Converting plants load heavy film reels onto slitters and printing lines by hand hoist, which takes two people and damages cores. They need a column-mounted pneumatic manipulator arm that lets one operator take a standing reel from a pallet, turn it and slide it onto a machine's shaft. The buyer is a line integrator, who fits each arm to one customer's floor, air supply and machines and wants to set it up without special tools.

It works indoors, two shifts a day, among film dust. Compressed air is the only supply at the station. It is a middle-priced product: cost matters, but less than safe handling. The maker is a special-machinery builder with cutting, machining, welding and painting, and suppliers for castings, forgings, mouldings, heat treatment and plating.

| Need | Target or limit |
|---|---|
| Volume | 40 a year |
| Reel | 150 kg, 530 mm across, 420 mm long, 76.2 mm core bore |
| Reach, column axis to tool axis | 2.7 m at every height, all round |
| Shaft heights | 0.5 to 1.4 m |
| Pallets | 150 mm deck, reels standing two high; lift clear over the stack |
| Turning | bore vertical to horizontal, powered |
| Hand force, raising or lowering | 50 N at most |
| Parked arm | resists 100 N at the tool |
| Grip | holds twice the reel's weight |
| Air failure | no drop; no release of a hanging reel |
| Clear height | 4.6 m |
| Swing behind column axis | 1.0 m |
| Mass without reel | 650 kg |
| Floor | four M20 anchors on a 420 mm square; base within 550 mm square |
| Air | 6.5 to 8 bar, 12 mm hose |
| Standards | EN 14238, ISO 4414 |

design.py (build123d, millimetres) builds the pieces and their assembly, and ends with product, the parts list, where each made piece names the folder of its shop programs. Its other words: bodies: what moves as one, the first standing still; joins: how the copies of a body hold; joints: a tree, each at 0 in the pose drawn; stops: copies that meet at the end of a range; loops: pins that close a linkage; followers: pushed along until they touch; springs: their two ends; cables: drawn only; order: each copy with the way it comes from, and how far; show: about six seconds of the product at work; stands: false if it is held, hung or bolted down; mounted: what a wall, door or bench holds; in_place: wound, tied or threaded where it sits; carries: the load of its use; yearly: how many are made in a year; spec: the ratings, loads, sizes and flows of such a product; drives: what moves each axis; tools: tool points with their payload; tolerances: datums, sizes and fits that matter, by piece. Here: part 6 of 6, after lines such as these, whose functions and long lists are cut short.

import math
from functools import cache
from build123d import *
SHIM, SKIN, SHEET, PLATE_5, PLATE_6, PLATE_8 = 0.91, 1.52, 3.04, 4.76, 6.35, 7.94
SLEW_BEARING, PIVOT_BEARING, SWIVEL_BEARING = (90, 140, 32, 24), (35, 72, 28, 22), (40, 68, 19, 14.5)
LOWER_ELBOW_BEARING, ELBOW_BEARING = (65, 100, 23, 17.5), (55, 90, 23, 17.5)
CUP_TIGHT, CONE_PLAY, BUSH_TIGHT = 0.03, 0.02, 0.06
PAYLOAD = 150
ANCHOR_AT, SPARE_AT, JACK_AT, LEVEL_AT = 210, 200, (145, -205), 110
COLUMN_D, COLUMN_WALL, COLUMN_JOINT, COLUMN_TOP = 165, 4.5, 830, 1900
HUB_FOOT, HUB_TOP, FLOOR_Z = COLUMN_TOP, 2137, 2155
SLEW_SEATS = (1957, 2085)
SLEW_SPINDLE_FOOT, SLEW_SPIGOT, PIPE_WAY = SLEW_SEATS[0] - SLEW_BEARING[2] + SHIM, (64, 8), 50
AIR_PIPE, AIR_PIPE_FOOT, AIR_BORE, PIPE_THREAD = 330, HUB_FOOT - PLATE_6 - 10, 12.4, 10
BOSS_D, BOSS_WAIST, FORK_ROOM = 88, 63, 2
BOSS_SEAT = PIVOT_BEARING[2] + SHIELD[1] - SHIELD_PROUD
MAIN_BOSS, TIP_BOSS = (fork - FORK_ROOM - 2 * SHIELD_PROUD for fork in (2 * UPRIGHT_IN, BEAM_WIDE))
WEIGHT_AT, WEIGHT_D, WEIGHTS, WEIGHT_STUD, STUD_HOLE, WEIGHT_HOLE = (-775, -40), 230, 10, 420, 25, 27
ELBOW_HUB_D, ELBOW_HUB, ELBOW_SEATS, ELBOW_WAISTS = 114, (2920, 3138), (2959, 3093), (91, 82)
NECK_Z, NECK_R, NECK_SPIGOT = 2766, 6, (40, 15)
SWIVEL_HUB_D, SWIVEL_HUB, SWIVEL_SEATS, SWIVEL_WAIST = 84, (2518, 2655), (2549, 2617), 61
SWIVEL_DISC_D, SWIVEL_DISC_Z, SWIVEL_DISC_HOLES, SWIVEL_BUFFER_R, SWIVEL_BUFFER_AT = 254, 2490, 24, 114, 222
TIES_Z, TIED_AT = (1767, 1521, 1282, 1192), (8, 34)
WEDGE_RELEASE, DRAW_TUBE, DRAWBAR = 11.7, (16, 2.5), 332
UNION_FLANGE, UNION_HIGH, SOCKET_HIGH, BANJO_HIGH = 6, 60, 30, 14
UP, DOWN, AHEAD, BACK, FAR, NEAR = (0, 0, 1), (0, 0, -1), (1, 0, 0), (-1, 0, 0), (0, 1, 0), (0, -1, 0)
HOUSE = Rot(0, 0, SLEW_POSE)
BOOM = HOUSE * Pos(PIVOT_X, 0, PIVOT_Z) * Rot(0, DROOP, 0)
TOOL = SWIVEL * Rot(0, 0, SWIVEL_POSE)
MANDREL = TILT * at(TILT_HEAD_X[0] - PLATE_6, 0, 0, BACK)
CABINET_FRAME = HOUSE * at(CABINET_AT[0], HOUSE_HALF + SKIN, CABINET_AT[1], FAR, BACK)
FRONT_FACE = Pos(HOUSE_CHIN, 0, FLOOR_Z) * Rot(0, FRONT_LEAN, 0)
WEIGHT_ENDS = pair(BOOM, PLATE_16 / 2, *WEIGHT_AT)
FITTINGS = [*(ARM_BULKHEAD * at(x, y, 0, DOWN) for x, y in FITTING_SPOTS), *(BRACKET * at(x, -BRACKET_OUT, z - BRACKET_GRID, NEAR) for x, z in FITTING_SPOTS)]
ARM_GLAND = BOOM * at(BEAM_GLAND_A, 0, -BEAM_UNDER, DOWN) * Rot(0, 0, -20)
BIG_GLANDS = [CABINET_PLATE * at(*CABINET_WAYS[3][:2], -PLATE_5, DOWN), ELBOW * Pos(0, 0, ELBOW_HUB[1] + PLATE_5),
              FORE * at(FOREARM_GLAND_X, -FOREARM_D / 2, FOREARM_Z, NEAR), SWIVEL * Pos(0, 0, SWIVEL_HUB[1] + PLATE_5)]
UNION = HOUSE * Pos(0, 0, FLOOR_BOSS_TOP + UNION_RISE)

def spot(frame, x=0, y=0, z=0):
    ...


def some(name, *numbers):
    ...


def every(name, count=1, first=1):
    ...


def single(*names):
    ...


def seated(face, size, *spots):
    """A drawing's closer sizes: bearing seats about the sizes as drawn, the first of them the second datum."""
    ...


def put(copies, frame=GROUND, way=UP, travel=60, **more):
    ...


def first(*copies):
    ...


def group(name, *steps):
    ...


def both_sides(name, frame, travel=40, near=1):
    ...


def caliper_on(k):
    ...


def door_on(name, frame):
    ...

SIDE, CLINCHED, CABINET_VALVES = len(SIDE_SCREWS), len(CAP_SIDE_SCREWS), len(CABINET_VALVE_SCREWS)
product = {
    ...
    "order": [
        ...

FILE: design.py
        put(["@lower handle bar"], TOOL, AHEAD), put(["Post clamp-2"], TOOL, BACK), put(["Post clamp screw-1"], TOOL, AHEAD),
        put(["Post clamp screw-2"], TOOL, BACK),
        put(["@upper handle bar"], travel=30), put(["Strap plate-1"], way=DOWN, travel=10), put(["Strap plate-2"], travel=10),
        put(every("Strap bolt", 4), travel=95),
        put(every("Strap nut", 4), way=DOWN, travel=12), put(["@handle"], TOOL, AHEAD), put(single("Handle clamp"), TOOL, AHEAD),
        put(every("Handle clamp screw", 2), TOOL, AHEAD),
        put(every("Handle clamp screw", 2, 3), TOOL, BACK, 40), put(single("Handle pin"), TOOL, AHEAD),
        put(single("Brake toggle valve"), TOOL, AHEAD), put(every("Toggle screw", 2), TOOL, AHEAD, 35),
        {"put": every("Hose tie", len(TIES_Z)), "in_place": "tied"},
        *caliper_on(3),
        put(single("Weight stud"), BOOM, FAR, 240), *(put(some("Counterweight", k), WEIGHT_ENDS[k > WEIGHTS], UP, 230) for k in range(1, 2 * WEIGHTS + 1)),
        *both_sides("Weight washer", BOOM, 60), *both_sides("Weight nut", BOOM, 60), *both_sides("Weight lock nut", BOOM, 40),
        put(every("Bulkhead fitting", 8), FITTINGS[0], UP, 20), put(every("Bulkhead fitting", 8, 9), FITTINGS[8], UP, 20),
        put(every("Conduit clip", 2), BOOM, NEAR, 10), put(every("Clip screw", 2), BOOM, NEAR, 15),
        *(put(some("Conduit gland", k), place, UP, 12) for k, place in enumerate(BIG_GLANDS, 1) if k > 1), put(single("Angle gland"), ARM_GLAND, UP, 12),
        *both_sides("Cap post", HOUSE), put(every("Cap post screw", 2), HOUSE, NEAR, 30), put(every("Cap post screw", 2, 3), HOUSE, FAR, 30),
        group("top cap", first("Top cap-1"), put(every("Clinch nut", CLINCHED), HOUSE, FAR, 5), put(every("Clinch nut", CLINCHED, CLINCHED + 1), HOUSE, NEAR, 5)),
        put(["@top cap"], travel=100), put(every("Top cap screw", 4), travel=15), put(every("Spacer", 4), HOUSE, FAR, 10),
        put(single("Far cover"), HOUSE, FAR, 20), put(every("Cover bar", 4), HOUSE, NEAR, 230), put(every("Cover screw", SIDE, SIDE + 1), HOUSE, FAR, 15),
        group("valve panel", first("Cabinet plate-1"),
              put([*single("Filter regulator", "Volume booster", "Pressure booster", "Selector valve", "Watch valve", "Balance regulator"),
                   *every("Air reservoir", 2)], HOUSE, FAR, 20),
              put(["Conduit gland-1", *every("Grommet", 3)], HOUSE, NEAR, 12), put(every("Valve screw", CABINET_VALVES), HOUSE, FAR, 135)),
        put(single("Cabinet"), HOUSE, FAR), put(["@valve panel"], HOUSE, FAR, 190), put(every("Enclosure screw", 4), HOUSE, FAR, 200),
        *door_on("Cabinet", CABINET_FRAME),
        put(single("Near cover"), HOUSE, NEAR, 20), put(every("Cover screw", SIDE), HOUSE, NEAR, 15),
        put(single("Front cover"), HOUSE * FRONT_FACE, AHEAD, 20), put(every("Cover screw", 4, 2 * SIDE + 1), HOUSE * FRONT_FACE, AHEAD, 15),
        put(single("Back cover"), HOUSE, BACK, 20), put(every("Cover screw", 4, 2 * SIDE + 5), HOUSE, BACK, 15),
        put(single("Reel"), MANDREL, UP, 350),
    ],
    "show": [
        {"move": {"tilt": 90, "lift": 12}, "seconds": 1.5},
        {"move": {"slew": 25, "elbow": -45, "swivel": 60}, "seconds": 1.5},
        {"move": {"lift": -15}, "seconds": 1},
        {"move": {"grip": WEDGE_RELEASE}, "seconds": 0.4},
        {"move": {"grip": 0}, "seconds": 0.4},
        {"move": {"lift": 24, "tilt": 0}, "seconds": 1.5},
        {"move": {"slew": 0, "elbow": 0, "swivel": 0, "lift": 0}, "seconds": 1.5},
    ],
    "carries": [{"on": ["Mandrel-1"], "newtons": round(9.81 * PAYLOAD)}],
    "tolerances": {
        **{name: seated([d / 2 - 2, 0, 0], "JS7", [0, 0, seats[0] - foot - 8], [0, 0, seats[1] - foot + 8]) for name, d, foot, seats in (
            ("Slew hub", COLUMN_D, HUB_FOOT, SLEW_SEATS), ("Elbow hub", ELBOW_HUB_D, ELBOW_HUB[0], ELBOW_SEATS),
            ("Swivel hub", SWIVEL_HUB_D, SWIVEL_HUB[0], SWIVEL_SEATS),
            ("Main boss", BOSS_D, 0, (BOSS_SEAT, MAIN_BOSS - BOSS_SEAT)), ("Tip boss", BOSS_D, 0, (BOSS_SEAT, TIP_BOSS - BOSS_SEAT)))},
        **{name: seated([d / 2 + 3, 0, shoulder], "js6", *([(across - CONE_PLAY) / 2, 0, shoulder + run] for across, run in seats))
           for name, d, shoulder, seats in (
               ("Slew spindle", SLEW_BEARING[0], SLEW_SEATS[1] + SLEW_BEARING[2] - SLEW_SPINDLE_FOOT, [(SLEW_BEARING[0], -10)]),
               ("Elbow spindle", LOWER_ELBOW_BEARING[0], ELBOW_SEATS[0] - LOWER_ELBOW_BEARING[2] - NECK_Z, [(LOWER_ELBOW_BEARING[0], 10), (ELBOW_BEARING[0], 170)]),
               ("Swivel spindle", SWIVEL_BEARING[0], SWIVEL_SEATS[0] - SWIVEL_BEARING[2] - SWIVEL_DISC_Z - PLATE_5, [(SWIVEL_BEARING[0], 10)]))},
    },
    "stands": False,
    "mounted": ["Base plate-1", *every("Floor anchor", 4)],
    "spec": {"grams": 485000, "size": [None, None, 3600], "mates": [["Base plate-1", f"holes {2 * ANCHOR_AT}"]],
             "flows": [{"of": "air", "bar": 8, "in": [0, 0, AIR_PIPE_FOOT - 15], "out": spot(UNION, z=UNION_HIGH + 10), "bore": 12}]},
}
